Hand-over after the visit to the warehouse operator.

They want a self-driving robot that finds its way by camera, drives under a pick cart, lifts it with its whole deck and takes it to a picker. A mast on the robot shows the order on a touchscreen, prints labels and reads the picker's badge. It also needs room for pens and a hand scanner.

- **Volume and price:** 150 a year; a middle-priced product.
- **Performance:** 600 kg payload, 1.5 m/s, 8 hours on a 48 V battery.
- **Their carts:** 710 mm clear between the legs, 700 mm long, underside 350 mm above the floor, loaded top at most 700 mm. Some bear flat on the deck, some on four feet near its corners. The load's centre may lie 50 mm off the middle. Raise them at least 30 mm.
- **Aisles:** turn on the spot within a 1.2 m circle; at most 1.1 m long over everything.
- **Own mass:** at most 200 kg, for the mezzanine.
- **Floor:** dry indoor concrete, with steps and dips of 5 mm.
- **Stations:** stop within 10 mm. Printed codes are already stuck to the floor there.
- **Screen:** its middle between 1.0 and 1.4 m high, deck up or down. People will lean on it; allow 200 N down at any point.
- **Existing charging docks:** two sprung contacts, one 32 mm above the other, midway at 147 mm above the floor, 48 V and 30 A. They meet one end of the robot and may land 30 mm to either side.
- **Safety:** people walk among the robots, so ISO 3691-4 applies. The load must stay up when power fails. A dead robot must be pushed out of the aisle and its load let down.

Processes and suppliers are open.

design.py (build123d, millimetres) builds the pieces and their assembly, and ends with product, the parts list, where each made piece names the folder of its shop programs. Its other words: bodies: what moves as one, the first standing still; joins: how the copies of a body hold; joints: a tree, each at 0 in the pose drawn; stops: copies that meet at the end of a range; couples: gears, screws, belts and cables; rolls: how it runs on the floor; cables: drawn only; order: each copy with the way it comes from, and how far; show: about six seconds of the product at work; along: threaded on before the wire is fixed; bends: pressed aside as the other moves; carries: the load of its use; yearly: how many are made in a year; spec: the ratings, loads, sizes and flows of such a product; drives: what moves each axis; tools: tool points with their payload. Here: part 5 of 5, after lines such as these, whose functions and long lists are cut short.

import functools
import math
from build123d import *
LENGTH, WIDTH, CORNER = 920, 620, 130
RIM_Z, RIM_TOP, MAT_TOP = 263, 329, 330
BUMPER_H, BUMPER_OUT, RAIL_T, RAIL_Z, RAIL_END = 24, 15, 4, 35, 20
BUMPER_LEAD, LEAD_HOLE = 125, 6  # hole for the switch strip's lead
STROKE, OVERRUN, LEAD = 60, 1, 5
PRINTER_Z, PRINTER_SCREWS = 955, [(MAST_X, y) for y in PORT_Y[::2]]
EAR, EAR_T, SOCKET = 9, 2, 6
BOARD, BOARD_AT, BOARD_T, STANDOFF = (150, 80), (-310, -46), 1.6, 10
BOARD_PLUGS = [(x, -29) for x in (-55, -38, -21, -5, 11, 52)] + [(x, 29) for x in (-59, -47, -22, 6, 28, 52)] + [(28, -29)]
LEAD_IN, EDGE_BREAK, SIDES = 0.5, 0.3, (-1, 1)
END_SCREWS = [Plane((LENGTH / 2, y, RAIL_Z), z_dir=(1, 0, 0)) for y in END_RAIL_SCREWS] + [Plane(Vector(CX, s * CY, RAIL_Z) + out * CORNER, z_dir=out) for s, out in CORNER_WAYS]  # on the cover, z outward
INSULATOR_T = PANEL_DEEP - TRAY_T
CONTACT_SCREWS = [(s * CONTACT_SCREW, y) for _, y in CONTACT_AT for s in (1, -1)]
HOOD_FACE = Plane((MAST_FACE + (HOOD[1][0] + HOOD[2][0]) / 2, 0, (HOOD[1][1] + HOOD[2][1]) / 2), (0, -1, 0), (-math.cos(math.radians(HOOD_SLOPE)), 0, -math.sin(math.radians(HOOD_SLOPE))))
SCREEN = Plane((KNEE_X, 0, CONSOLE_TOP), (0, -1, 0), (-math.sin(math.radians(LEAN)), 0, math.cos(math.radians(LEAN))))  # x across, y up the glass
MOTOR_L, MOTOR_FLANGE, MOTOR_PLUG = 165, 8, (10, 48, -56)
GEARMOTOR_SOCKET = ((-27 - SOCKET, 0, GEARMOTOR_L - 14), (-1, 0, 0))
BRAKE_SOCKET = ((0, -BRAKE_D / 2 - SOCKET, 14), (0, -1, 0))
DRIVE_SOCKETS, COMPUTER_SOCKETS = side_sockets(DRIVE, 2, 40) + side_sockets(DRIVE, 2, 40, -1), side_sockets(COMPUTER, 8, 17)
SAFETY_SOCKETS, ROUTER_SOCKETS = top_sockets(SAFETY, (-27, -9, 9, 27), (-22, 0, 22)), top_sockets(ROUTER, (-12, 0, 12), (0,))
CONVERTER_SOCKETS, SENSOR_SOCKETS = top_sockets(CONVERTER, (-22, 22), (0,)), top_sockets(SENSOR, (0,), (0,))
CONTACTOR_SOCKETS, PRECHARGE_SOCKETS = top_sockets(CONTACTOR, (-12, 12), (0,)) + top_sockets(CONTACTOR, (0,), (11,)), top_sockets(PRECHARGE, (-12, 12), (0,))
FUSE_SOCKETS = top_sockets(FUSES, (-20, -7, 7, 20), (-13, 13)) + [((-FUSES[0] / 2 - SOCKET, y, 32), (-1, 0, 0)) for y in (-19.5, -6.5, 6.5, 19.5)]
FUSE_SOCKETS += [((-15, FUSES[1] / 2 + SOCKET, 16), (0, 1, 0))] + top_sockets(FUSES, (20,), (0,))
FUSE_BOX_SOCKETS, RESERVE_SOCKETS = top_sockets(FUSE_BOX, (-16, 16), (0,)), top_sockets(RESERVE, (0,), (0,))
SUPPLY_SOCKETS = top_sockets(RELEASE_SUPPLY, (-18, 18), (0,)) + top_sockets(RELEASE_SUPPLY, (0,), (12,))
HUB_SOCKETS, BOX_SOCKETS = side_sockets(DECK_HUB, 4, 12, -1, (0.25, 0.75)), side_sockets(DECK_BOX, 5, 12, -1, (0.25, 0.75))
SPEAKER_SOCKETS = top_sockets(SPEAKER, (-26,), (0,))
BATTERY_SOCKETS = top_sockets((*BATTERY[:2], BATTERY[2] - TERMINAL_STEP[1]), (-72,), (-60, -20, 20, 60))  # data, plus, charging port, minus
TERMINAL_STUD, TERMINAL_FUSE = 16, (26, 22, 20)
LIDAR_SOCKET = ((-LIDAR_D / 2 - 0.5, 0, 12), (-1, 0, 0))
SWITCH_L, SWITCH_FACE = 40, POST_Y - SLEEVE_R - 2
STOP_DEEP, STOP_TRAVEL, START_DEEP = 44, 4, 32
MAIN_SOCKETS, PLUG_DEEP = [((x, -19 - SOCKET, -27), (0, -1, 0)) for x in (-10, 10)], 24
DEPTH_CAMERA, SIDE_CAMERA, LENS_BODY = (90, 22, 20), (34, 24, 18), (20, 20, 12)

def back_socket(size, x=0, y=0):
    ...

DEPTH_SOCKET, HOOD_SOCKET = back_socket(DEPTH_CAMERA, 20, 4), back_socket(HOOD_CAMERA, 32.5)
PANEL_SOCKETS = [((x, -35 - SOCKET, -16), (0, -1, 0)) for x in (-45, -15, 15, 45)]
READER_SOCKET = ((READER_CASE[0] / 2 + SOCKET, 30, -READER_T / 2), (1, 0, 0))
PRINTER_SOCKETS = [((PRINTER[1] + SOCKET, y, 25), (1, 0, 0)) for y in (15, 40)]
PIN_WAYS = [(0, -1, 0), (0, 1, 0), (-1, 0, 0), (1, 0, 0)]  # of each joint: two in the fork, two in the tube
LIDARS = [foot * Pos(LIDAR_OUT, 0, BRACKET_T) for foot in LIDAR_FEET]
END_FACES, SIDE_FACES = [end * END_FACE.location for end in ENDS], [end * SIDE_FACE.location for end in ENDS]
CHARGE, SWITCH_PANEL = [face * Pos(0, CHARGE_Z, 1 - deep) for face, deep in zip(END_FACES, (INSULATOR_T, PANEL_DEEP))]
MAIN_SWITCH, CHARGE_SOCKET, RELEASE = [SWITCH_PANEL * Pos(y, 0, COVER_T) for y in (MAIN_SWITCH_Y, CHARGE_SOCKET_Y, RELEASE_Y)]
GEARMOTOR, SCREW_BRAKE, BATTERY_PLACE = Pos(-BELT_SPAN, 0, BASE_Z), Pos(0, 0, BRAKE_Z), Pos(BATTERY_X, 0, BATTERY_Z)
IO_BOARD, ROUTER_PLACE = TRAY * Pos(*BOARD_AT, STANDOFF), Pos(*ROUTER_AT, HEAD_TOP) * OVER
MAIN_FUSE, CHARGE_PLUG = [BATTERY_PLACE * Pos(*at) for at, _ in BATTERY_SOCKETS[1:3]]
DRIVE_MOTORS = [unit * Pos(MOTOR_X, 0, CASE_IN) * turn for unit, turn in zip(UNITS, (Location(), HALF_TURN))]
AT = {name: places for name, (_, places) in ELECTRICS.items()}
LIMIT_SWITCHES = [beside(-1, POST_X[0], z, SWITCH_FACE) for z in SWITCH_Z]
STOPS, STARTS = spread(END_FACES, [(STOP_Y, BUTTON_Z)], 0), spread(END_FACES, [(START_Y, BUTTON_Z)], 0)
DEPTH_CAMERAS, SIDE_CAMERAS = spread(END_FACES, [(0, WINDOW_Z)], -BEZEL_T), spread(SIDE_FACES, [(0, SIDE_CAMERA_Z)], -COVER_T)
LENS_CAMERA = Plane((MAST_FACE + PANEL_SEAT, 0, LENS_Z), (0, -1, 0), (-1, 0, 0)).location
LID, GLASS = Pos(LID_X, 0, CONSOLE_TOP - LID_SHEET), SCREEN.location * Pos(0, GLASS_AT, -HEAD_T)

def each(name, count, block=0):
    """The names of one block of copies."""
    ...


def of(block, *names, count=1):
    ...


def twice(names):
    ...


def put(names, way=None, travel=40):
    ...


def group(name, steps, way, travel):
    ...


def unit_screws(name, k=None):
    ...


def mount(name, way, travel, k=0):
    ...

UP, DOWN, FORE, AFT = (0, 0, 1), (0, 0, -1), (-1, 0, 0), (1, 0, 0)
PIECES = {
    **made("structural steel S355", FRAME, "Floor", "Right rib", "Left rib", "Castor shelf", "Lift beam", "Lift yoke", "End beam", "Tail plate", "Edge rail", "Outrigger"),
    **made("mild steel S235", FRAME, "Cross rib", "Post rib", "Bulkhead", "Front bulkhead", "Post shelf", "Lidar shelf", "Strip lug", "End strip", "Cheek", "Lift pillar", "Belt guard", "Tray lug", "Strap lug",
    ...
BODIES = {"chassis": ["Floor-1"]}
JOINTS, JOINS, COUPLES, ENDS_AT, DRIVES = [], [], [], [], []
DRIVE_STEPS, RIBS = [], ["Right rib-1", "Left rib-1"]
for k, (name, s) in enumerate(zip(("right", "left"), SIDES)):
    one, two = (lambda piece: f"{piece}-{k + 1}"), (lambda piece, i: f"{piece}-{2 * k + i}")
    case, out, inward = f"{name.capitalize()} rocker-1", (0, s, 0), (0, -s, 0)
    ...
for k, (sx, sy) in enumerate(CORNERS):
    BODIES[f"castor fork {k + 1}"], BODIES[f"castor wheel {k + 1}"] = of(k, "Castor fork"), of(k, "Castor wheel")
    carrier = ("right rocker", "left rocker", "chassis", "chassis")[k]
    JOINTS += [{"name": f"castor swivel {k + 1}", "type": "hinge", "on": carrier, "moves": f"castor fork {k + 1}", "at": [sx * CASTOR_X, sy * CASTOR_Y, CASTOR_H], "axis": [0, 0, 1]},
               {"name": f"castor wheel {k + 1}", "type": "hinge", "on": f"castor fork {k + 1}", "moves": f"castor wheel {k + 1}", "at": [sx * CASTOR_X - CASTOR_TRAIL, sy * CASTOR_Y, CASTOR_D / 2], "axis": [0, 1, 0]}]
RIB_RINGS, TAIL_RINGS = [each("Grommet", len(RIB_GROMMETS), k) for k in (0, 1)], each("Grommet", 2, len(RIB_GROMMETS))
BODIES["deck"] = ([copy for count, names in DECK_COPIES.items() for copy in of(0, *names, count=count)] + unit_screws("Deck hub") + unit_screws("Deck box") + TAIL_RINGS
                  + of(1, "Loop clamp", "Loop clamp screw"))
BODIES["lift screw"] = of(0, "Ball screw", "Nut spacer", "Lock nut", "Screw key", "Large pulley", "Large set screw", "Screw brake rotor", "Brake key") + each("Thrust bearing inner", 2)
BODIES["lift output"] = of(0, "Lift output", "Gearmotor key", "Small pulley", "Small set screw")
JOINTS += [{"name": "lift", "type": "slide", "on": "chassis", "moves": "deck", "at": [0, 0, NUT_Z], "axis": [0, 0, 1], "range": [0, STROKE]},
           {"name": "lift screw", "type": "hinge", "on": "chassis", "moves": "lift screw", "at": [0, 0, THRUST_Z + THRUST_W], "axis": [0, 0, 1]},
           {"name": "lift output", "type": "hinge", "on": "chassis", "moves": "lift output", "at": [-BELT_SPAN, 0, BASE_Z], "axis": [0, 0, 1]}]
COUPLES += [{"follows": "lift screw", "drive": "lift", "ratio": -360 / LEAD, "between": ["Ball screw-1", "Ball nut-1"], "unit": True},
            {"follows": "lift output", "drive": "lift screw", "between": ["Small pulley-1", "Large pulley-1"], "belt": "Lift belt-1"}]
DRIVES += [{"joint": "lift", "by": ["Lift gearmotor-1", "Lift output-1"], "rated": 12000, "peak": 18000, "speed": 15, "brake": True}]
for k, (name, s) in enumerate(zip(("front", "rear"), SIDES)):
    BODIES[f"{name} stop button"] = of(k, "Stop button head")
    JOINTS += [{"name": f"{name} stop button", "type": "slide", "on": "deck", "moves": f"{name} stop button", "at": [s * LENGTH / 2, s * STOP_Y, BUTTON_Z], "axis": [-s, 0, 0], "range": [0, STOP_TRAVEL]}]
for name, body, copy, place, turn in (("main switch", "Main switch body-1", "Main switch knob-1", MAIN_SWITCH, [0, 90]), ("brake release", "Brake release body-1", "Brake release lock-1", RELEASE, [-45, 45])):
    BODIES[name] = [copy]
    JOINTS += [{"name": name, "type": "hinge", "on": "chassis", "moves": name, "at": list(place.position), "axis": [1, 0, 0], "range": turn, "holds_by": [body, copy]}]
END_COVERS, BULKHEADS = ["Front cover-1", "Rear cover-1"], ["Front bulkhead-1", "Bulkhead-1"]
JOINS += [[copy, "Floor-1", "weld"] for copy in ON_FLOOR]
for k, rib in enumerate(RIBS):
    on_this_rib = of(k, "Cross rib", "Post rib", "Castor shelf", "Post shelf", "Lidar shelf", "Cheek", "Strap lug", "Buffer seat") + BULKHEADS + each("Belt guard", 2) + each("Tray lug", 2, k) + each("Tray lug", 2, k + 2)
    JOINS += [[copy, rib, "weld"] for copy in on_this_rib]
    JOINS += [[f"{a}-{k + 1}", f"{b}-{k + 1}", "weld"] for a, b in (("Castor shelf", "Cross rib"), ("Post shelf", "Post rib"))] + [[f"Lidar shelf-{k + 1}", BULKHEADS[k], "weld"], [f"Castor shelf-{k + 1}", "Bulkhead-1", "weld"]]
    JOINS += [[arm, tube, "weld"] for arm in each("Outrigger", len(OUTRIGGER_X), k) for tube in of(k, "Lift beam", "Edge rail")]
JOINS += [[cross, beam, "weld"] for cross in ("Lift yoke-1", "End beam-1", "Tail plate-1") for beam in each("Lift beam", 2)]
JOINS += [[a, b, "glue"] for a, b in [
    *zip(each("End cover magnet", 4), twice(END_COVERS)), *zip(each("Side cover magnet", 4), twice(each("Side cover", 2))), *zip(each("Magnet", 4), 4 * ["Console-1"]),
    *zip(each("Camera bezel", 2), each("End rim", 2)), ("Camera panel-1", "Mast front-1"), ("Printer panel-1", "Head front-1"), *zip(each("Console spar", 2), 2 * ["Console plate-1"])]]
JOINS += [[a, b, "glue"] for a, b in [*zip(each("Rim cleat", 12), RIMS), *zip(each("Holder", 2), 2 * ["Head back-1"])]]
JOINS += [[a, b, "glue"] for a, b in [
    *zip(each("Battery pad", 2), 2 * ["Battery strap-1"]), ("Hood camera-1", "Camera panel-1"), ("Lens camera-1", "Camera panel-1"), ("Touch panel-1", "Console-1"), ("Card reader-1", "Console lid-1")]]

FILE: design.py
JOINS += [[a, b, "snap"] for a, b in [*zip(of(0, "End bumper", "Side bumper", count=2), of(0, "End rail", "Side rail", count=2)), *[(ring, rib) for rings, rib in zip(RIB_RINGS, RIBS) for ring in rings],
                                       *zip(TAIL_RINGS, 2 * ["Tail plate-1"]), *zip(each("Beam grommet", 4), twice(each("Lift beam", 2)))]]
JOINS += [[a, b, "press"] for a, b in [*zip(each("Insert", 4), twice(["Head front-1", "Head back-1"])), *zip(each("Thrust bearing inner", 2), 2 * ["Ball screw-1"]),
                                        *zip(each("Lead bush", 2), each("End strip", 2)), *zip(each("Mast grommet", 2), 2 * ["Mast collar-1"]), *zip(each("Guide bush", 8), twice(each("Guide sleeve", 4))),
                                        *zip(each("Cardan pin", 8), twice(["Cardan fork-1", "Thrust tube-1", "Cardan fork-2", "Thrust tube-1"])), ("Charge plug-1", "Battery-1")]]
JOINS += [[a, b, "magnet"] for a, b in [*zip(4 * ["Console lid-1"], each("Magnet", 4)), *zip(twice(BULKHEADS), each("End cover magnet", 4)), *zip(each("Strip lug", 4), each("Side cover magnet", 4))]]
JOINS += [["Deck mat-1", "Deck plate-1", "rests"]]

ACROSS = [(0, s, 0) for s in SIDES]
ALONG = [FORE, AFT]
FRAME_STEPS = [put("Floor-1"), put(each("Lift pillar", 6), UP, 10), put("Battery pan-1", UP), put(RIBS, UP), put(each("Belt guard", 2), UP, 230), put(each("Tray lug", 8) + each("Strap lug", 2), UP, 140),
               put("Buffer seat-1", ACROSS[0], 10), put("Buffer seat-2", ACROSS[1], 10), put(BULKHEADS, UP, 170),
               put(of(0, "Cheek", "Cross rib", "Post rib", count=2), UP, 240), put(of(0, "Castor shelf", "Post shelf", count=2), UP, 130), put(each("Lidar shelf", 2), UP, 100),
               put(each("Strip lug", 4), UP, 120), put("End strip-1", FORE, 10), put("End strip-2", AFT, 10)]
GEARMOTOR_STEPS = [put(["Lift gearmotor-1", "Lift output-1"]), put("Motor plate-1", DOWN, 45), put(each("Gearmotor screw", 4), DOWN, 15), put("Gearmotor key-1", AFT, 8),
                   put("Small pulley-1", DOWN), put("Small set screw-1", AFT, 10)]
PINS = [put(f"Cardan pin-{k + 1}", way, 25) for k, way in enumerate(2 * PIN_WAYS)]
CARDAN_STEPS = [put("Thrust tube-1"), put("Cardan ring-1", DOWN, 30), *PINS[2:4], put("Cardan ring-2", UP, 30), *PINS[6:], put("Cardan fork-1", DOWN, 30), *PINS[:2], put("Cardan fork-2", UP, 30), *PINS[4:6]]
SCREW_STEPS = [put(["Ball screw-1", "Ball nut-1"]), *group("cardan strut", CARDAN_STEPS, UP, 80), put(each("Ball nut screw", 6), DOWN, 50), put("Brake key-1", AFT, 8),
               put(["Screw brake body-1", "Screw brake rotor-1"], DOWN, 115)]
LIFT_STEPS = [put("Lift base-1"), put("Bearing housing-1", UP, 20), put(each("Housing screw", 6), UP, 25),
              put(["Thrust bearing outer-1", "Thrust bearing inner-1"], UP), put(["Thrust bearing outer-2", "Thrust bearing inner-2"], UP), put("Bearing retainer-1", UP, 10), put(each("Retainer screw", 4), UP, 20),
              *group("screw", SCREW_STEPS, UP, 95), put(each("Brake screw", 3), UP, 30), put("Nut spacer-1", DOWN, 55), put("Lock nut-1", DOWN, 55),
              put("Screw key-1", AFT, 8), put("Large pulley-1", DOWN, 45), put("Large set screw-1", AFT, 15),
              *group("gearmotor", GEARMOTOR_STEPS, DOWN, 215), put(each("Heavy washer", 6)[2:], DOWN, 5), put(each("Tension screw", 4), DOWN, 25), {"put": ["Lift belt-1"], "in_place": "wound"},
              *mount("Floor camera", UP, 60)]
LIFT_FRAME_STEPS = [put("Lift beam-1"), put(["Lift yoke-1", "End beam-1"], UP, 60), put("Lift beam-2", ACROSS[1]), put("Tail plate-1", AFT, 10),
                    put(each("Outrigger", 8), UP, 60), put(each("Edge rail", 2), UP, 30)]
DECK_STEPS = [{"group": "lift frame", "steps": LIFT_FRAME_STEPS}, put("@lift frame"), put(TAIL_RINGS, AFT, 10), put(["Beam grommet-2", "Beam grommet-3"], ACROSS[0], 10), put(["Beam grommet-1", "Beam grommet-4"], ACROSS[1], 10),
              put("Deck plate-1", UP), put(each("Deck screw", 8), UP, 15), *mount("Deck hub", DOWN, 60), *mount("Deck box", DOWN, 60), put("Loop clamp-2", DOWN, 10), put("Loop clamp screw-2", DOWN, 30),
              put("Mast collar-1", UP, 15), put(["Mast front-1", "Mast back-1"], UP, 15), put(each("Mast screw", 6), DOWN, 45), put(each("Mast grommet", 2), DOWN, 25),
              put(each("Skirt", 2), DOWN, 130), put(each("Skirt screw", 8), DOWN, 10)]
COVER_STEPS = []
for k in (0, 1):
    out, back, side = ALONG[k], ALONG[1 - k], ACROSS[k]
    end_rim = [put(f"End rim-{k + 1}"), put(each("Rim cleat", 2, 4 + k), back), put(of(k, "Camera bezel"), back, 25), put(of(k, "Depth camera"), back, 20), put(each("Depth camera screw", 2, k), back, 12),
               put(of(k, "Stop button body", "Stop button head"), out, 25), put(of(k, "Stop button nut"), back, 20), put(of(k, "Stop button contacts"), back, 15),
               put(of(k, "Start button"), out), put(of(k, "Start button nut"), back, 35)]
    side_rim = [put(f"Side rim-{k + 1}"), put(each("Rim cleat", 4, k), ACROSS[1 - k]), put(of(k, "Side camera"), ACROSS[1 - k], 15), put(each("Side camera screw", 2, k), side, 12)]
    DECK_STEPS += [*group(f"end rim {k + 1}", end_rim, out, 140), *group(f"side rim {k + 1}", side_rim, side, 40)]
    COVER_STEPS += [*group(f"end cover {k + 1}", [put(END_COVERS[k]), put(each("End cover magnet", 2, k), back, 10)], out, 140),
                    *group(f"lidar {k + 1}", [put(of(k, "Lidar")), put(of(k, "Lidar bracket"), DOWN, 10), put(each("Lidar screw", 2, k), DOWN, 15)], UP, 45), put(each("Lidar bracket screw", 2, k), UP, 50),
                    put(of(k, "Side strip"), side, 10), *group(f"side cover {k + 1}", [put(of(k, "Side cover")), put(each("Side cover magnet", 2, k), ACROSS[1 - k], 10)], side, 110),
                    put(of(k, "End rail"), out, 140), *[put(f"End rail screw-{k * len(END_SCREWS) + i + 1}", place.z_dir * SIDES[k], 15) for i, place in enumerate(END_SCREWS)],
                    put(of(k, "Side rail"), side, 10), put(each("Side rail screw", 4, k) + each("Strip screw", 2, k), side, 25),
                    put(of(k, "End bumper"), out, 150), put(of(k, "Side bumper"), side, 20)]
DECK_STEPS += [put(each("Cleat screw", 12), UP, 20)]
SLEEVE_STEPS = [step for k in range(4) for step in group(f"sleeve {k + 1}", [put(of(k, "Guide sleeve")), put(f"Guide bush-{2 * k + 1}", DOWN, 35), put(f"Guide bush-{2 * k + 2}", UP, 105)], UP, 200)]
CHARGE_STEPS = [put("Charging insulator-1"), put(each("Charging contact", 2), FORE, 10), put(each("Contact screw", 4), FORE, 30), put(each("Contact nut", 4), AFT, 12)]
PANEL_STEPS = [put("Switch panel-1"), put("Charging socket-1", AFT, 30), put("Charging socket nut-1", FORE, 25)]
for name, mover in (("Main switch", "knob"), ("Brake release", "lock")):
    PANEL_STEPS += [put([f"{name} body-1", f"{name} {mover}-1"], AFT, 35), put(f"{name} nut-1", FORE, 20), put(f"{name} contacts-1", FORE, 15)]
TRAY_STEPS = [put("Control tray-1"), put(each("Standoff", 4), UP, 8), put("IO board-1", UP, 50), put(each("Board screw", 4), UP, 10), *mount("Safety controller", UP, 55),
              put("Clamp post-1", UP, 10), put("Clamp post screw-1", DOWN, 15), put("Loop clamp-1", UP, 10), put("Loop clamp screw-1", UP, 30)]
POWER_STEPS = [put("Power tray-1"), *[step for k in range(3) for step in mount("Contactor", UP, 60, k)], *mount("Precharge relay", UP, 60), *mount("Fuse block", UP, 60), *mount("Fuse box", UP, 60)]
PRINTER_STEPS = [put("Console plate-1"), put(each("Console spar", 2), UP, 10), put(["Label printer-1", "Router-1"], DOWN, 10), put(of(0, "Printer screw", "Router screw", count=2), UP, 35)]
CONSOLE_STEPS = [put("Console-1"), put(each("Magnet", 4), UP, 8), put("Touch panel-1", tuple(-SCREEN.z_dir), 35)]
# Service, with the main switch locked off and the robot on its wheels; with the deck raised, each of the lift's two brakes holds it alone.
# The reserve battery keeps the key switch live even then, and it can let a raised deck sink: whoever works on the robot keeps the key on him.
# The safety edges unclip from their rails, and a cover comes off after the rail's screws; wheels, servo drives and converters then lie open.
# All fuses, the contactors and the battery with its strap lie under the deck hatch, once the mat is rolled back. The belt is changed through the hatch in the floor.
# A dead lift is wound up with a 10 mm hexagon key through the deck, twelve turns: lightly while the key switch lifts its brakes, with 39 N m against them if the reserve battery is dead too.
# With the deck up a lidar lifts out after two screws, and its cover comes off; computer, board and safety controller lie behind the front plate.
ORDER = [
    *FRAME_STEPS, *[put(RIB_RINGS[k], ACROSS[k], 10) for k in (0, 1)], put("Lead bush-1", AFT, 8), put("Lead bush-2", FORE, 8),
    put(each("Guide post", 4), UP, 230), put(each("Stop washer", 4, 1), DOWN, 5), put(each("Post screw", 4), DOWN, 25), put("Pivot shaft-1", ACROSS[1], 470), put(each("Pivot set screw", 2), UP, 20),
    *mount("Computer", UP, 230), *mount("Inertial unit", UP, 230), *mount("Speaker", UP, 230), *mount("Release converter", UP, 230), *mount("Reserve battery", UP, 230),
    *group("lift drive", LIFT_STEPS, UP, 230), put(each("Pillar screw", 6), UP, 30), put("Belt hatch-1", DOWN, 10), put(each("Hatch screw", 6), DOWN, 10),
    put("Lift servo drive-1", UP, 170), put(unit_screws("Lift servo drive"), ACROSS[0], 220), *mount("Wheel servo drive", ACROSS[0], 50), *mount("Wheel servo drive", ACROSS[1], 50, 1),
    *DRIVE_STEPS, *[put(of(k, "Castor plate", "Castor fork", "Castor wheel"), DOWN, 120) for k in range(4)], put(each("Castor screw", 16), DOWN, 130),
    *group("power tray", POWER_STEPS, UP, 90), put(each("Power tray screw", 4), UP, 15), *group("control tray", TRAY_STEPS, UP, 140), put(each("Control tray screw", 4), UP, 15),
    put(["Limit switch nut-1", "Limit switch nut-3"], ACROSS[1], 10), put(each("Limit switch", 2), ACROSS[1], 20), {"put": ["Limit switch nut-2", "Limit switch nut-4"], "path": [[0, -11, 0], [0, 0, 130]]},
    put(each("Strap post", 2), UP, 15), put("Battery-1", UP, 290), put(["Main fuse-1", "Charge plug-1"], UP, 60),
    *group("strap", [put("Battery strap-1"), put(each("Battery pad", 2), DOWN, 10)], UP, 20), put(each("Strap screw", 2), UP, 15),
    *mount("Converter 12 V", UP, 120), *mount("Converter 24 V", UP, 120), *mount("Brake chopper", UP, 120), put("Front plate-1", FORE, 10), put(each("Front plate screw", 4), FORE, 15), *COVER_STEPS,
    *group("charging plate", CHARGE_STEPS, FORE, 35), put(each("Insulator screw", 2), FORE, 20), *group("switch panel", PANEL_STEPS, AFT, 70), put(each("Switch panel screw", 2), AFT, 25),
    *group("deck", DECK_STEPS, UP, 200), *SLEEVE_STEPS, put(each("Sleeve screw", 16), UP, 15), put(each("Tube screw", 6), UP, 25), put(each("Stop washer", 4), UP, 15), put(each("Stop washer screw", 4), UP, 20),
    put("Deck hatch-1", UP, 10), put(each("Deck hatch screw", 4), UP, 15), put("Deck mat-1", UP, 580),
    *group("camera panel", [put("Camera panel-1"), put("Hood camera-1", tuple(HOOD_FACE.z_dir), 25), put("Lens camera-1", AFT, 10)], FORE, 25),
    *group("head front", [put("Head front-1"), put("Printer panel-1", FORE, 10), put(each("Insert", 2), UP, 12)], UP, 20),
    *group("head back", [put("Head back-1"), put(each("Insert", 2, 1), UP, 12), put("Holder-1", ACROSS[0]), put("Holder-2", ACROSS[1])], UP, 20),
    put(each("Limiter washer", 5), UP, 15), put(each("Limiter", 5), UP, 15), put("Head screw-1", UP, 25), put(each("Stay stud", 4), UP, 30), put(of(0, "Front stay", "Back stay", count=2), UP, 260),
    *group("printer", PRINTER_STEPS, UP, 110), put(each("Spar screw", 4), UP, 40), *group("console", CONSOLE_STEPS, UP, 30), put(each("Console screw", 4), UP, 40),
    *group("lid", [put("Console lid-1"), put("Card reader-1", DOWN, 10)], UP, 15),
]


# ---- Cables. A port is (body, point, way out).
def port(body, place, socket):
    at, way = socket
    mouth = (place * Pos(*at)).position
    return body, mouth, (place * Pos(Vector(at) + Vector(way))).position - mouth


def ports(body, place, places):
    return [port(body, place, socket) for socket in places]


def lead(d, finish, start, moves, end):
    """A cable laid in straight runs with bends of 3.5 d. "z290" runs to that height, "y" to the far port's y, "x-300,z" aslant; from "|" on it hangs on the far port's body."""
    body, corners = start[0], [(start[0], start[1])]
    for move in moves.split():
        if move == "|":
            body = end[0]
            continue
        at = list(corners[-1][1])
        for word in move.split(","):
            k = "xyz".index(word[0])
            at[k] = float(word[1:]) if word[1:] else tuple(end[1])[k]
        corners.append((body, Vector(at)))
    through, radius = [start], 3.5 * d
    for (_, before), (body, at), (_, after) in zip(corners, corners[1:], corners[2:] + [end[:2]]):
        a, b = (at - before).normalized(), (after - at).normalized()
        half = math.radians(a.get_angle(b) / 2)
        reach, inward = radius * math.tan(half), (b - a).normalized() * (radius / math.cos(half) - radius)
        through += [(body, at - a * reach, a), (body, at + inward, (a + b).normalized()), (body, at + b * reach, b)]
    through.append((end[0], end[1], -end[2]))
    return {"d": d, "finish": finish, "through": [[body, [round(v, 2) for v in at], [round(v, 3) for v in way]] for body, at, way in through]}


TO_BATTERY, TO_FUSES = ports("chassis", BATTERY_PLACE, BATTERY_SOCKETS), ports("chassis", AT["Fuse block"][0], FUSE_SOCKETS)
TO_MAIN_FUSE, TO_CHARGE_PLUG = port("chassis", MAIN_FUSE, ((0, 0, TERMINAL_FUSE[2]), UP)), port("chassis", CHARGE_PLUG, ((0, 0, TERMINAL_FUSE[2] - SOCKET), UP))
TO_FUSE_BOX, TO_SUPPLY = ports("chassis", AT["Fuse box"][0], FUSE_BOX_SOCKETS), ports("chassis", AT["Release converter"][0], SUPPLY_SOCKETS)
TO_RESERVE = port("chassis", AT["Reserve battery"][0], RESERVE_SOCKETS[0])
TO_CHARGE_RELAY, TO_SECOND_RELAY, TO_FIRST_RELAY = [ports("chassis", place, CONTACTOR_SOCKETS) for place in AT["Contactor"]]
TO_PRECHARGE, TO_MAIN_SWITCH = ports("chassis", AT["Precharge relay"][0], PRECHARGE_SOCKETS), ports("chassis", MAIN_SWITCH, MAIN_SOCKETS)
TO_RIGHT_DRIVE, TO_LEFT_DRIVE, TO_LIFT_DRIVE = [ports("chassis", place, DRIVE_SOCKETS) for place in AT["Wheel servo drive"] + AT["Lift servo drive"]]
TO_12V, TO_24V, TO_CHOPPER = [ports("chassis", AT[name][0], CONVERTER_SOCKETS) for name in ("Converter 12 V", "Converter 24 V", "Brake chopper")]
TO_COMPUTER, TO_SAFETY = ports("chassis", AT["Computer"][0], COMPUTER_SOCKETS), ports("chassis", AT["Safety controller"][0], SAFETY_SOCKETS)
TO_BOARD = ports("chassis", IO_BOARD, [((*at, BOARD_T + (11 if k < 2 else 7)), UP) for k, at in enumerate(BOARD_PLUGS)])
TO_HUB, TO_BOX = ports("deck", AT["Deck hub"][0], HUB_SOCKETS), ports("deck", AT["Deck box"][0], BOX_SOCKETS)

TO_SPEAKER, TO_INERTIAL, TO_FLOOR_CAMERA = [port("chassis", AT[name][0], places[0]) for name, places in (("Speaker", SPEAKER_SOCKETS), ("Inertial unit", SENSOR_SOCKETS), ("Floor camera", SENSOR_SOCKETS))]
TO_MOTORS = [port(f"{name} rocker", place, ((-s * MOTOR_PLUG[0], *MOTOR_PLUG[1:]), (-s, 0, 0))) for name, s, place in zip(("right", "left"), SIDES, DRIVE_MOTORS)]
TO_LIFT_MOTOR, TO_SCREW_BRAKE = port("chassis", GEARMOTOR, GEARMOTOR_SOCKET), port("chassis", SCREW_BRAKE, BRAKE_SOCKET)
TO_CONTACTS = ports("chassis", CHARGE, [((*at, INSULATOR_T + 0.5 - 25), DOWN) for at in CONTACT_SCREWS[::3]])
TO_CHARGE_SOCKET, TO_RELEASE = port("chassis", CHARGE_SOCKET, ((0, 0, -PLUG_DEEP), DOWN)), ports("chassis", RELEASE, [((s * 7, -14, 14 - STOP_DEEP), (0, -1, 0)) for s in SIDES])
TO_LIDARS, TO_SWITCHES = [port("chassis", place, LIDAR_SOCKET) for place in LIDARS], [port("chassis", place, ((0, 0, -SWITCH_L), DOWN)) for place in LIMIT_SWITCHES]
TO_BUMPERS = [port("chassis", face, ((BUMPER_LEAD, RAIL_Z, RAIL_T), DOWN)) for face in END_FACES]
TO_STOPS, TO_STARTS = [port("deck", place, ((0, 0, -STOP_DEEP), DOWN)) for place in STOPS], [port("deck", place, ((0, 0, -START_DEEP), DOWN)) for place in STARTS]
TO_DEPTH, TO_SIDE = [port("deck", place, DEPTH_SOCKET) for place in DEPTH_CAMERAS], [port("deck", place, back_socket(SIDE_CAMERA)) for place in SIDE_CAMERAS]
TO_HOOD, TO_LENS, TO_READER = port("deck", HOOD_FACE.location, HOOD_SOCKET), port("deck", LENS_CAMERA, back_socket(LENS_BODY)), port("deck", LID, READER_SOCKET)
TO_PANEL, TO_PRINTER, TO_ROUTER = ports("deck", GLASS, PANEL_SOCKETS), ports("deck", Pos(0, 0, PRINTER_Z), PRINTER_SOCKETS), ports("deck", ROUTER_PLACE, ROUTER_SOCKETS)
RED, BLUE, ORANGE, DARK, YELLOW, LIGHT = "red rubber", "blue rubber", "orange rubber", "black rubber", "yellow rubber", "grey rubber"

# Rails
#   48 V, 30 Ah, 100 A peak: battery, 80 A fuse on its terminal, main switch, fuse block. It feeds the converters, and through two contactors in series the switched bus of the drives.
#     Before the contactors close, the precharge relay fills the drives through 22 ohm: 2.2 A at most, for half a second.
#     The brake chopper lies on the switched bus: with the contactors open or the pack full it takes a stop from 1.5 m/s, 870 J at 2 kW, and holds the bus under 57 V.
#   48 V, 30 A charge: upper contact, charge contactor, fuse block; the lower contact is minus. The contacts are dead until the robot has docked.
#   48 V, 20 A charge by hand: the rear socket goes to the battery's own port, fused with 25 A in the plug there, so it wakes a flat battery with the main switch off.
#   24 V, 10 A: converter, fuse box, IO board. Blade fuses: 3 A for the safety controller with its lidars and coils, and the board; 5 A for the drives' logic and brakes; 4 A for the deck box.
#   24 V, 1.6 A, floating: the release converter, on a fuse of its own in the fuse block, feeds only the key switch and the reserve battery, which takes over when the main pack is flat.
#   12 V, 10 A: converter, computer. The computer feeds the inertial unit, floor camera and speaker by USB.
# Drivers and inputs
#   Each of the three motors has its servo drive (20 A, 60 A peak), which also reads the encoder and passes the brake pair on, all through the orange cable.
#   The safety controller lifts the brakes: wheels and lift each have a force-guided relay in plus and another in minus, read back before every start, so no single short holds a brake open.
#   The wheel drives pass their safety encoders on to the safety controller, which supervises the speed and switches the lidars' fields with it.
#   Lidars and bumpers ask for a controlled stop, then safe torque off. The stop buttons (by way of the deck box) also drop both contactors, whose mirror contacts are read back.
#   The deck comes down only while both lidars' fields are clear; the end switches reach the safety controller by way of the IO board, which also drives the charge contactor.
#   The key switch lays both poles of the release converter on the wheels' brakes (left), or, while it is held, on the lift's (right): a laden deck then sinks slowly against its shorted motor.
#     Off its middle position it opens the safety controller's run input, which holds safe torque off and the relays open.
#   The switch strip of each side bumper is plugged in series with an end bumper's; the plugs inside the rubber are not drawn
#   Start buttons go to the deck box, cameras to the deck hub, card reader and printer to the touch panel, and that to the router. Nothing has a fan.
# Ties hold the leads to ribs, trays and beams every 100 mm; they are not drawn
CABLES = [
    # 48 V, 10 mm2 cores: battery, main switch, fuses, the two stop contactors in series, switched bus
    lead(6.5, RED, TO_MAIN_FUSE, "z295 y-88 z76 x300 x340,y-93 x y", TO_MAIN_SWITCH[0]),
    lead(6.5, RED, TO_MAIN_SWITCH[1], "z66 y-97 x186 z195 x180,z215 z268 y0 x,y", TO_FUSES[3]),
    lead(6.5, BLUE, TO_BATTERY[3], "z274 x,y", TO_FUSES[7]),
    lead(6.5, RED, TO_FUSES[6], "z274 x,y", TO_FIRST_RELAY[1]),
    lead(6.5, RED, TO_FIRST_RELAY[0], "z260 x,y", TO_SECOND_RELAY[1]),
    lead(6.5, RED, TO_SECOND_RELAY[0], "z276 x,y", TO_FUSES[0]),
    lead(4, RED, TO_FUSES[4], "z248 x106,y40 y-22 x,y", TO_PRECHARGE[1]),  # two cores: from the plus bar, and back to the switched bus
    # Charging: 6 mm2 cores from the dock, 2 x 2.5 mm2 from the socket
    lead(5, RED, TO_FUSES[5], "z296 x,y", TO_CHARGE_RELAY[1]),
    lead(5, RED, TO_CHARGE_RELAY[0], "z256 y-28 x84 y-97 x-376 z y", TO_CONTACTS[0]),
    lead(5, BLUE, TO_FUSES[8], "x80 z248 y97 x-368 z y", TO_CONTACTS[1]),
    lead(7, DARK, TO_CHARGE_SOCKET, "x392 y88 x z290 y", TO_CHARGE_PLUG),  # low along the battery's side, clear of all that the lift moves
    # Switched 48 V to the drives and the brake chopper, 2 x 2.5 mm2
    lead(7, DARK, TO_FUSES[9], "x51 y-72 x-100 y", TO_RIGHT_DRIVE[1]),
    lead(7, DARK, TO_FUSES[10], "x-100 y", TO_LEFT_DRIVE[0]),
    lead(7, DARK, TO_FUSES[11], "x80 x40,y,z", TO_LIFT_DRIVE[3]),
    lead(7, DARK, TO_FUSES[12], "y x175 x225,z212 x", TO_CHOPPER[1]),
    # Motor cables: three phases, brake pair and encoder in one sheath; the screw brake's pair
    lead(9, ORANGE, TO_RIGHT_DRIVE[3], "x183 | z", TO_MOTORS[0]),
    lead(9, ORANGE, TO_LEFT_DRIVE[2], "x183 | z", TO_MOTORS[1]),
    lead(8, ORANGE, TO_LIFT_DRIVE[1], "x-164 y z", TO_LIFT_MOTOR),
    lead(4, DARK, TO_BOARD[12], "z170 x-60 z x", TO_SCREW_BRAKE),
    # Converters, in and out; four cores from the fuse box to the board
    lead(5, DARK, TO_FUSES[2], "z268 x138,y20 y-72 z232 y-180 x290 x320,y x", TO_12V[1]),
    lead(5, DARK, TO_12V[0], "z225 x312 y-110.5 x145 x131,y-97 x-196 z92 x-250 x-310,z x-420 y", TO_COMPUTER[1]),
    lead(5, DARK, TO_FUSES[1], "z276 y-72 z231 y x", TO_24V[0]),
    lead(5, DARK, TO_24V[1], "z196 y-110.5 x128 x117,y-91 x89 z238 y-30 x,y", TO_FUSE_BOX[0]),
    lead(5, DARK, TO_FUSE_BOX[1], "z240 x50 y-97 x-300 x-330,y x", TO_BOARD[0]),
    lead(4, DARK, TO_FUSES[13], "z250 x190,y92 z90 x y", TO_SUPPLY[1]),
    lead(4, DARK, TO_SUPPLY[0], "z85 x,y,z105", TO_RELEASE[0]),
    lead(4, DARK, TO_SUPPLY[2], "z108 y", TO_RESERVE),
    # CAN bus; the drives' leads carry their 24 V, both safe-torque-off lines and the brake pair too
    lead(4, LIGHT, TO_BOARD[5], "z160 x-224 z131 x-190 x-150,z102 x-88 y z", TO_RIGHT_DRIVE[0]),
    lead(4, LIGHT, TO_BOARD[10], "z201 y92 x-100 y z", TO_LEFT_DRIVE[1]),
    lead(4, LIGHT, TO_BOARD[11], "z164 y z", TO_LIFT_DRIVE[0]),
    lead(4, LIGHT, TO_BOARD[6], "z160 x-432 z y", TO_COMPUTER[5]),
    lead(4, LIGHT, TO_BOARD[7], "z184 y-64 z248 y-97 x166 y z280 x", TO_BATTERY[0]),
    # End switches of the lift, charge contactor's coil, brake release
    lead(3, DARK, TO_BOARD[3], "z172 y-50 x-230 x-190,z x", TO_SWITCHES[0]),
    lead(3, DARK, TO_BOARD[4], "z y-50 x", TO_SWITCHES[1]),
    lead(3, DARK, TO_BOARD[2], "z189 y-68,z201 z231 y-97 x112 y z260 x", TO_CHARGE_RELAY[2]),
    lead(4, DARK, TO_BOARD[9], "z184 x-297,y10 y97 x-124 z96 x88 z152 x z112 y", TO_RELEASE[1]),
    # Safety circuit: supply, coils and mirror contacts, wheel encoders, lidars, bumpers
    lead(4, YELLOW, TO_BOARD[8], "z198 x,y", TO_SAFETY[1]),
    lead(3, YELLOW, TO_SAFETY[0], "z256 y97 x y", TO_FIRST_RELAY[2]),
    lead(3, YELLOW, TO_SAFETY[9], "z225 x-360 z252 y100 x100 y x", TO_SECOND_RELAY[2]),
    lead(3, YELLOW, TO_SAFETY[10], "z228 x-184 y-92 x y", TO_PRECHARGE[0]),
    lead(4, YELLOW, TO_RIGHT_DRIVE[2], "x96 z208 y-152 x-106 y-92 z180 x-176 y z208 x", TO_SAFETY[2]),
    lead(4, YELLOW, TO_LEFT_DRIVE[3], "x137 y152 z231 y97 x y", TO_SAFETY[6]),
    lead(5, YELLOW, TO_LIDARS[0], "x-360,y-210 y-112 x-248 z244 x z204 y", TO_SAFETY[3]),
    lead(5, YELLOW, TO_LIDARS[1], "x360,y210 x143 z219 y97 x y", TO_SAFETY[7]),
    lead(3, YELLOW, TO_BUMPERS[0], "x-424 y-148 x-448 z189 y x-375 x-362,z194 x", TO_SAFETY[4]),
    lead(3, YELLOW, TO_BUMPERS[1], "x424 y148 x448 z189 y97 x143 z225 x y", TO_SAFETY[5]),
    # Ethernet and USB
    lead(4, LIGHT, TO_SAFETY[8], "z208 y z176 x-432 z", TO_COMPUTER[6]),
    lead(4, DARK, TO_COMPUTER[7], "x-414 z116 x-190 x-150,z102 x-92 y x", TO_SPEAKER),
    lead(4, DARK, TO_COMPUTER[0], "x-414 z116 x-190 x-150,z95 x-92 y x", TO_INERTIAL),
    lead(4, DARK, TO_COMPUTER[4], "x-414 z92 y56 x z144 y", TO_FLOOR_CAMERA),
    lead(5, LIGHT, TO_COMPUTER[2], "x-420 z112 x-192 y-19.5,z215 x-365 | z309 x-250 y-75,z300 x-411 y-38 z860 x,y,z920", TO_ROUTER[0]),
    lead(5, DARK, TO_COMPUTER[3], "x-420 z112 x-192 y-6.5,z215 x-365 | z309 x-235 x-175,y,z", TO_HUB[2]),
    lead(5, DARK, TO_BOARD[1], "z215 x-188 y6.5 x-365 | z309 x-235 x-175,y,z", TO_BOX[1]),
    lead(5, YELLOW, TO_SAFETY[11], "z215 x-192 y19.5 x-365 | z309 x-235 x-175,y,z", TO_BOX[2]),
    # On the deck; the leads to the ends run inside the beams
    lead(4, DARK, TO_BOX[0], "x-142 y", TO_HUB[3]),
    lead(4, YELLOW, TO_BOX[6], "x-204 y0 y-20,z302 y-108 x-330 x-370,y,z", TO_STOPS[0]),
    lead(4, YELLOW, TO_BOX[9], "x-196 y110 x300 x350,y,z", TO_STOPS[1]),
    lead(4, DARK, TO_BOX[8], "x-204 y x-370,z", TO_STARTS[0]),
    lead(4, DARK, TO_BOX[5], "x-196 y0 y-20,z302 y x370,z", TO_STARTS[1]),
    lead(4, DARK, TO_HUB[6], "x-330 x-385,y-28 x-410,y,z", TO_DEPTH[0]),
    lead(4, DARK, TO_HUB[4], "x-196 y-113 x370,z294 x402 y,z", TO_DEPTH[1]),
    lead(4, DARK, TO_HUB[5], "x-204 y-205 x-130,z274 x-80 x-30,z x", TO_SIDE[0]),
    lead(4, DARK, TO_HUB[7], "x-196 y-5,z291 y205 x-130,z274 x-80 x-30,z x", TO_SIDE[1]),
    # Up the mast
    lead(4, DARK, TO_HUB[1], "x-300 x-360,y,z303 x-404 z844.4", TO_HOOD),
    lead(4, DARK, TO_HUB[0], "x-300 x-360,y-43,z303 x-398 z700 y,z780 z", TO_LENS),
    lead(4, DARK, TO_BOX[3], "x-300 x-360,y29.5,z303 x-404 z850 x,y,z930", TO_ROUTER[1]),
    lead(4, DARK, TO_BOX[4], "x-300 x-360,y37,z303 x-404 z860 x-275,y,z995 z1052 x-234.2", TO_PANEL[1]),
    lead(4, DARK, TO_BOX[7], "x-404 z880 x-318,y,z945 z", TO_PRINTER[1]),
    # In the head; the reader's lead is long enough to lay the lid aside
    lead(4, LIGHT, TO_ROUTER[2], "z960 y x-275,z995 z1052 x-234.2", TO_PANEL[3]),
    lead(4, DARK, TO_PRINTER[0], "x-310 y x-275,z1010 z1052 x-234.2", TO_PANEL[2]),
    lead(4, DARK, TO_READER, "x-283 z1000 y70 x-325,z1010 y80,z940 x-275,y,z995 z1052 x-234.2", TO_PANEL[0]),
]

product = {
    "name": "Vision-guided mobile robot, 0.6 t, with touchscreen mast",
    "yearly": 150,
    "pieces": PIECES,
    "bodies": BODIES,
    "joins": JOINS,
    "joints": JOINTS,
    "stops": ENDS_AT,
    "bends": [[f"Buffer-{k}", f"Buffer seat-{k}"] for k in (1, 2)],
    "couples": COUPLES,
    "drives": DRIVES,
    "rolls": {"along": [1, 0, 0], "wheels": [["right wheel", "Tyre-1"], ["left wheel", "Tyre-2"], *[[f"castor wheel {k}", f"Castor wheel-{k}"] for k in (1, 2, 3, 4)]]},
    "tools": [{"on": "Deck plate-1", "at": [0, 0, MAT_TOP], "payload_kg": 600}],
    "carries": [{"on": ["Deck mat-1"], "newtons": 5900}],
    "cables": CABLES,
    "order": ORDER,
    "show": [{"move": {"roll": 500}, "seconds": 2}, {"move": {"lift": STROKE}, "seconds": 2}, {"move": {"roll": 0}, "seconds": 2}, {"move": {"lift": 0}, "seconds": 1.5}],
    "spec": {"size": [None, WIDTH + 2 * BUMPER_OUT, None], "grams": 150000, "volts": 48, "watts": 180, "run_hours": 8,
             "work": [{"drive": "lift", "by": "motor", "out": "lift", "travel": STROKE, "newtons": 6400, "rated": 12000}]},
}
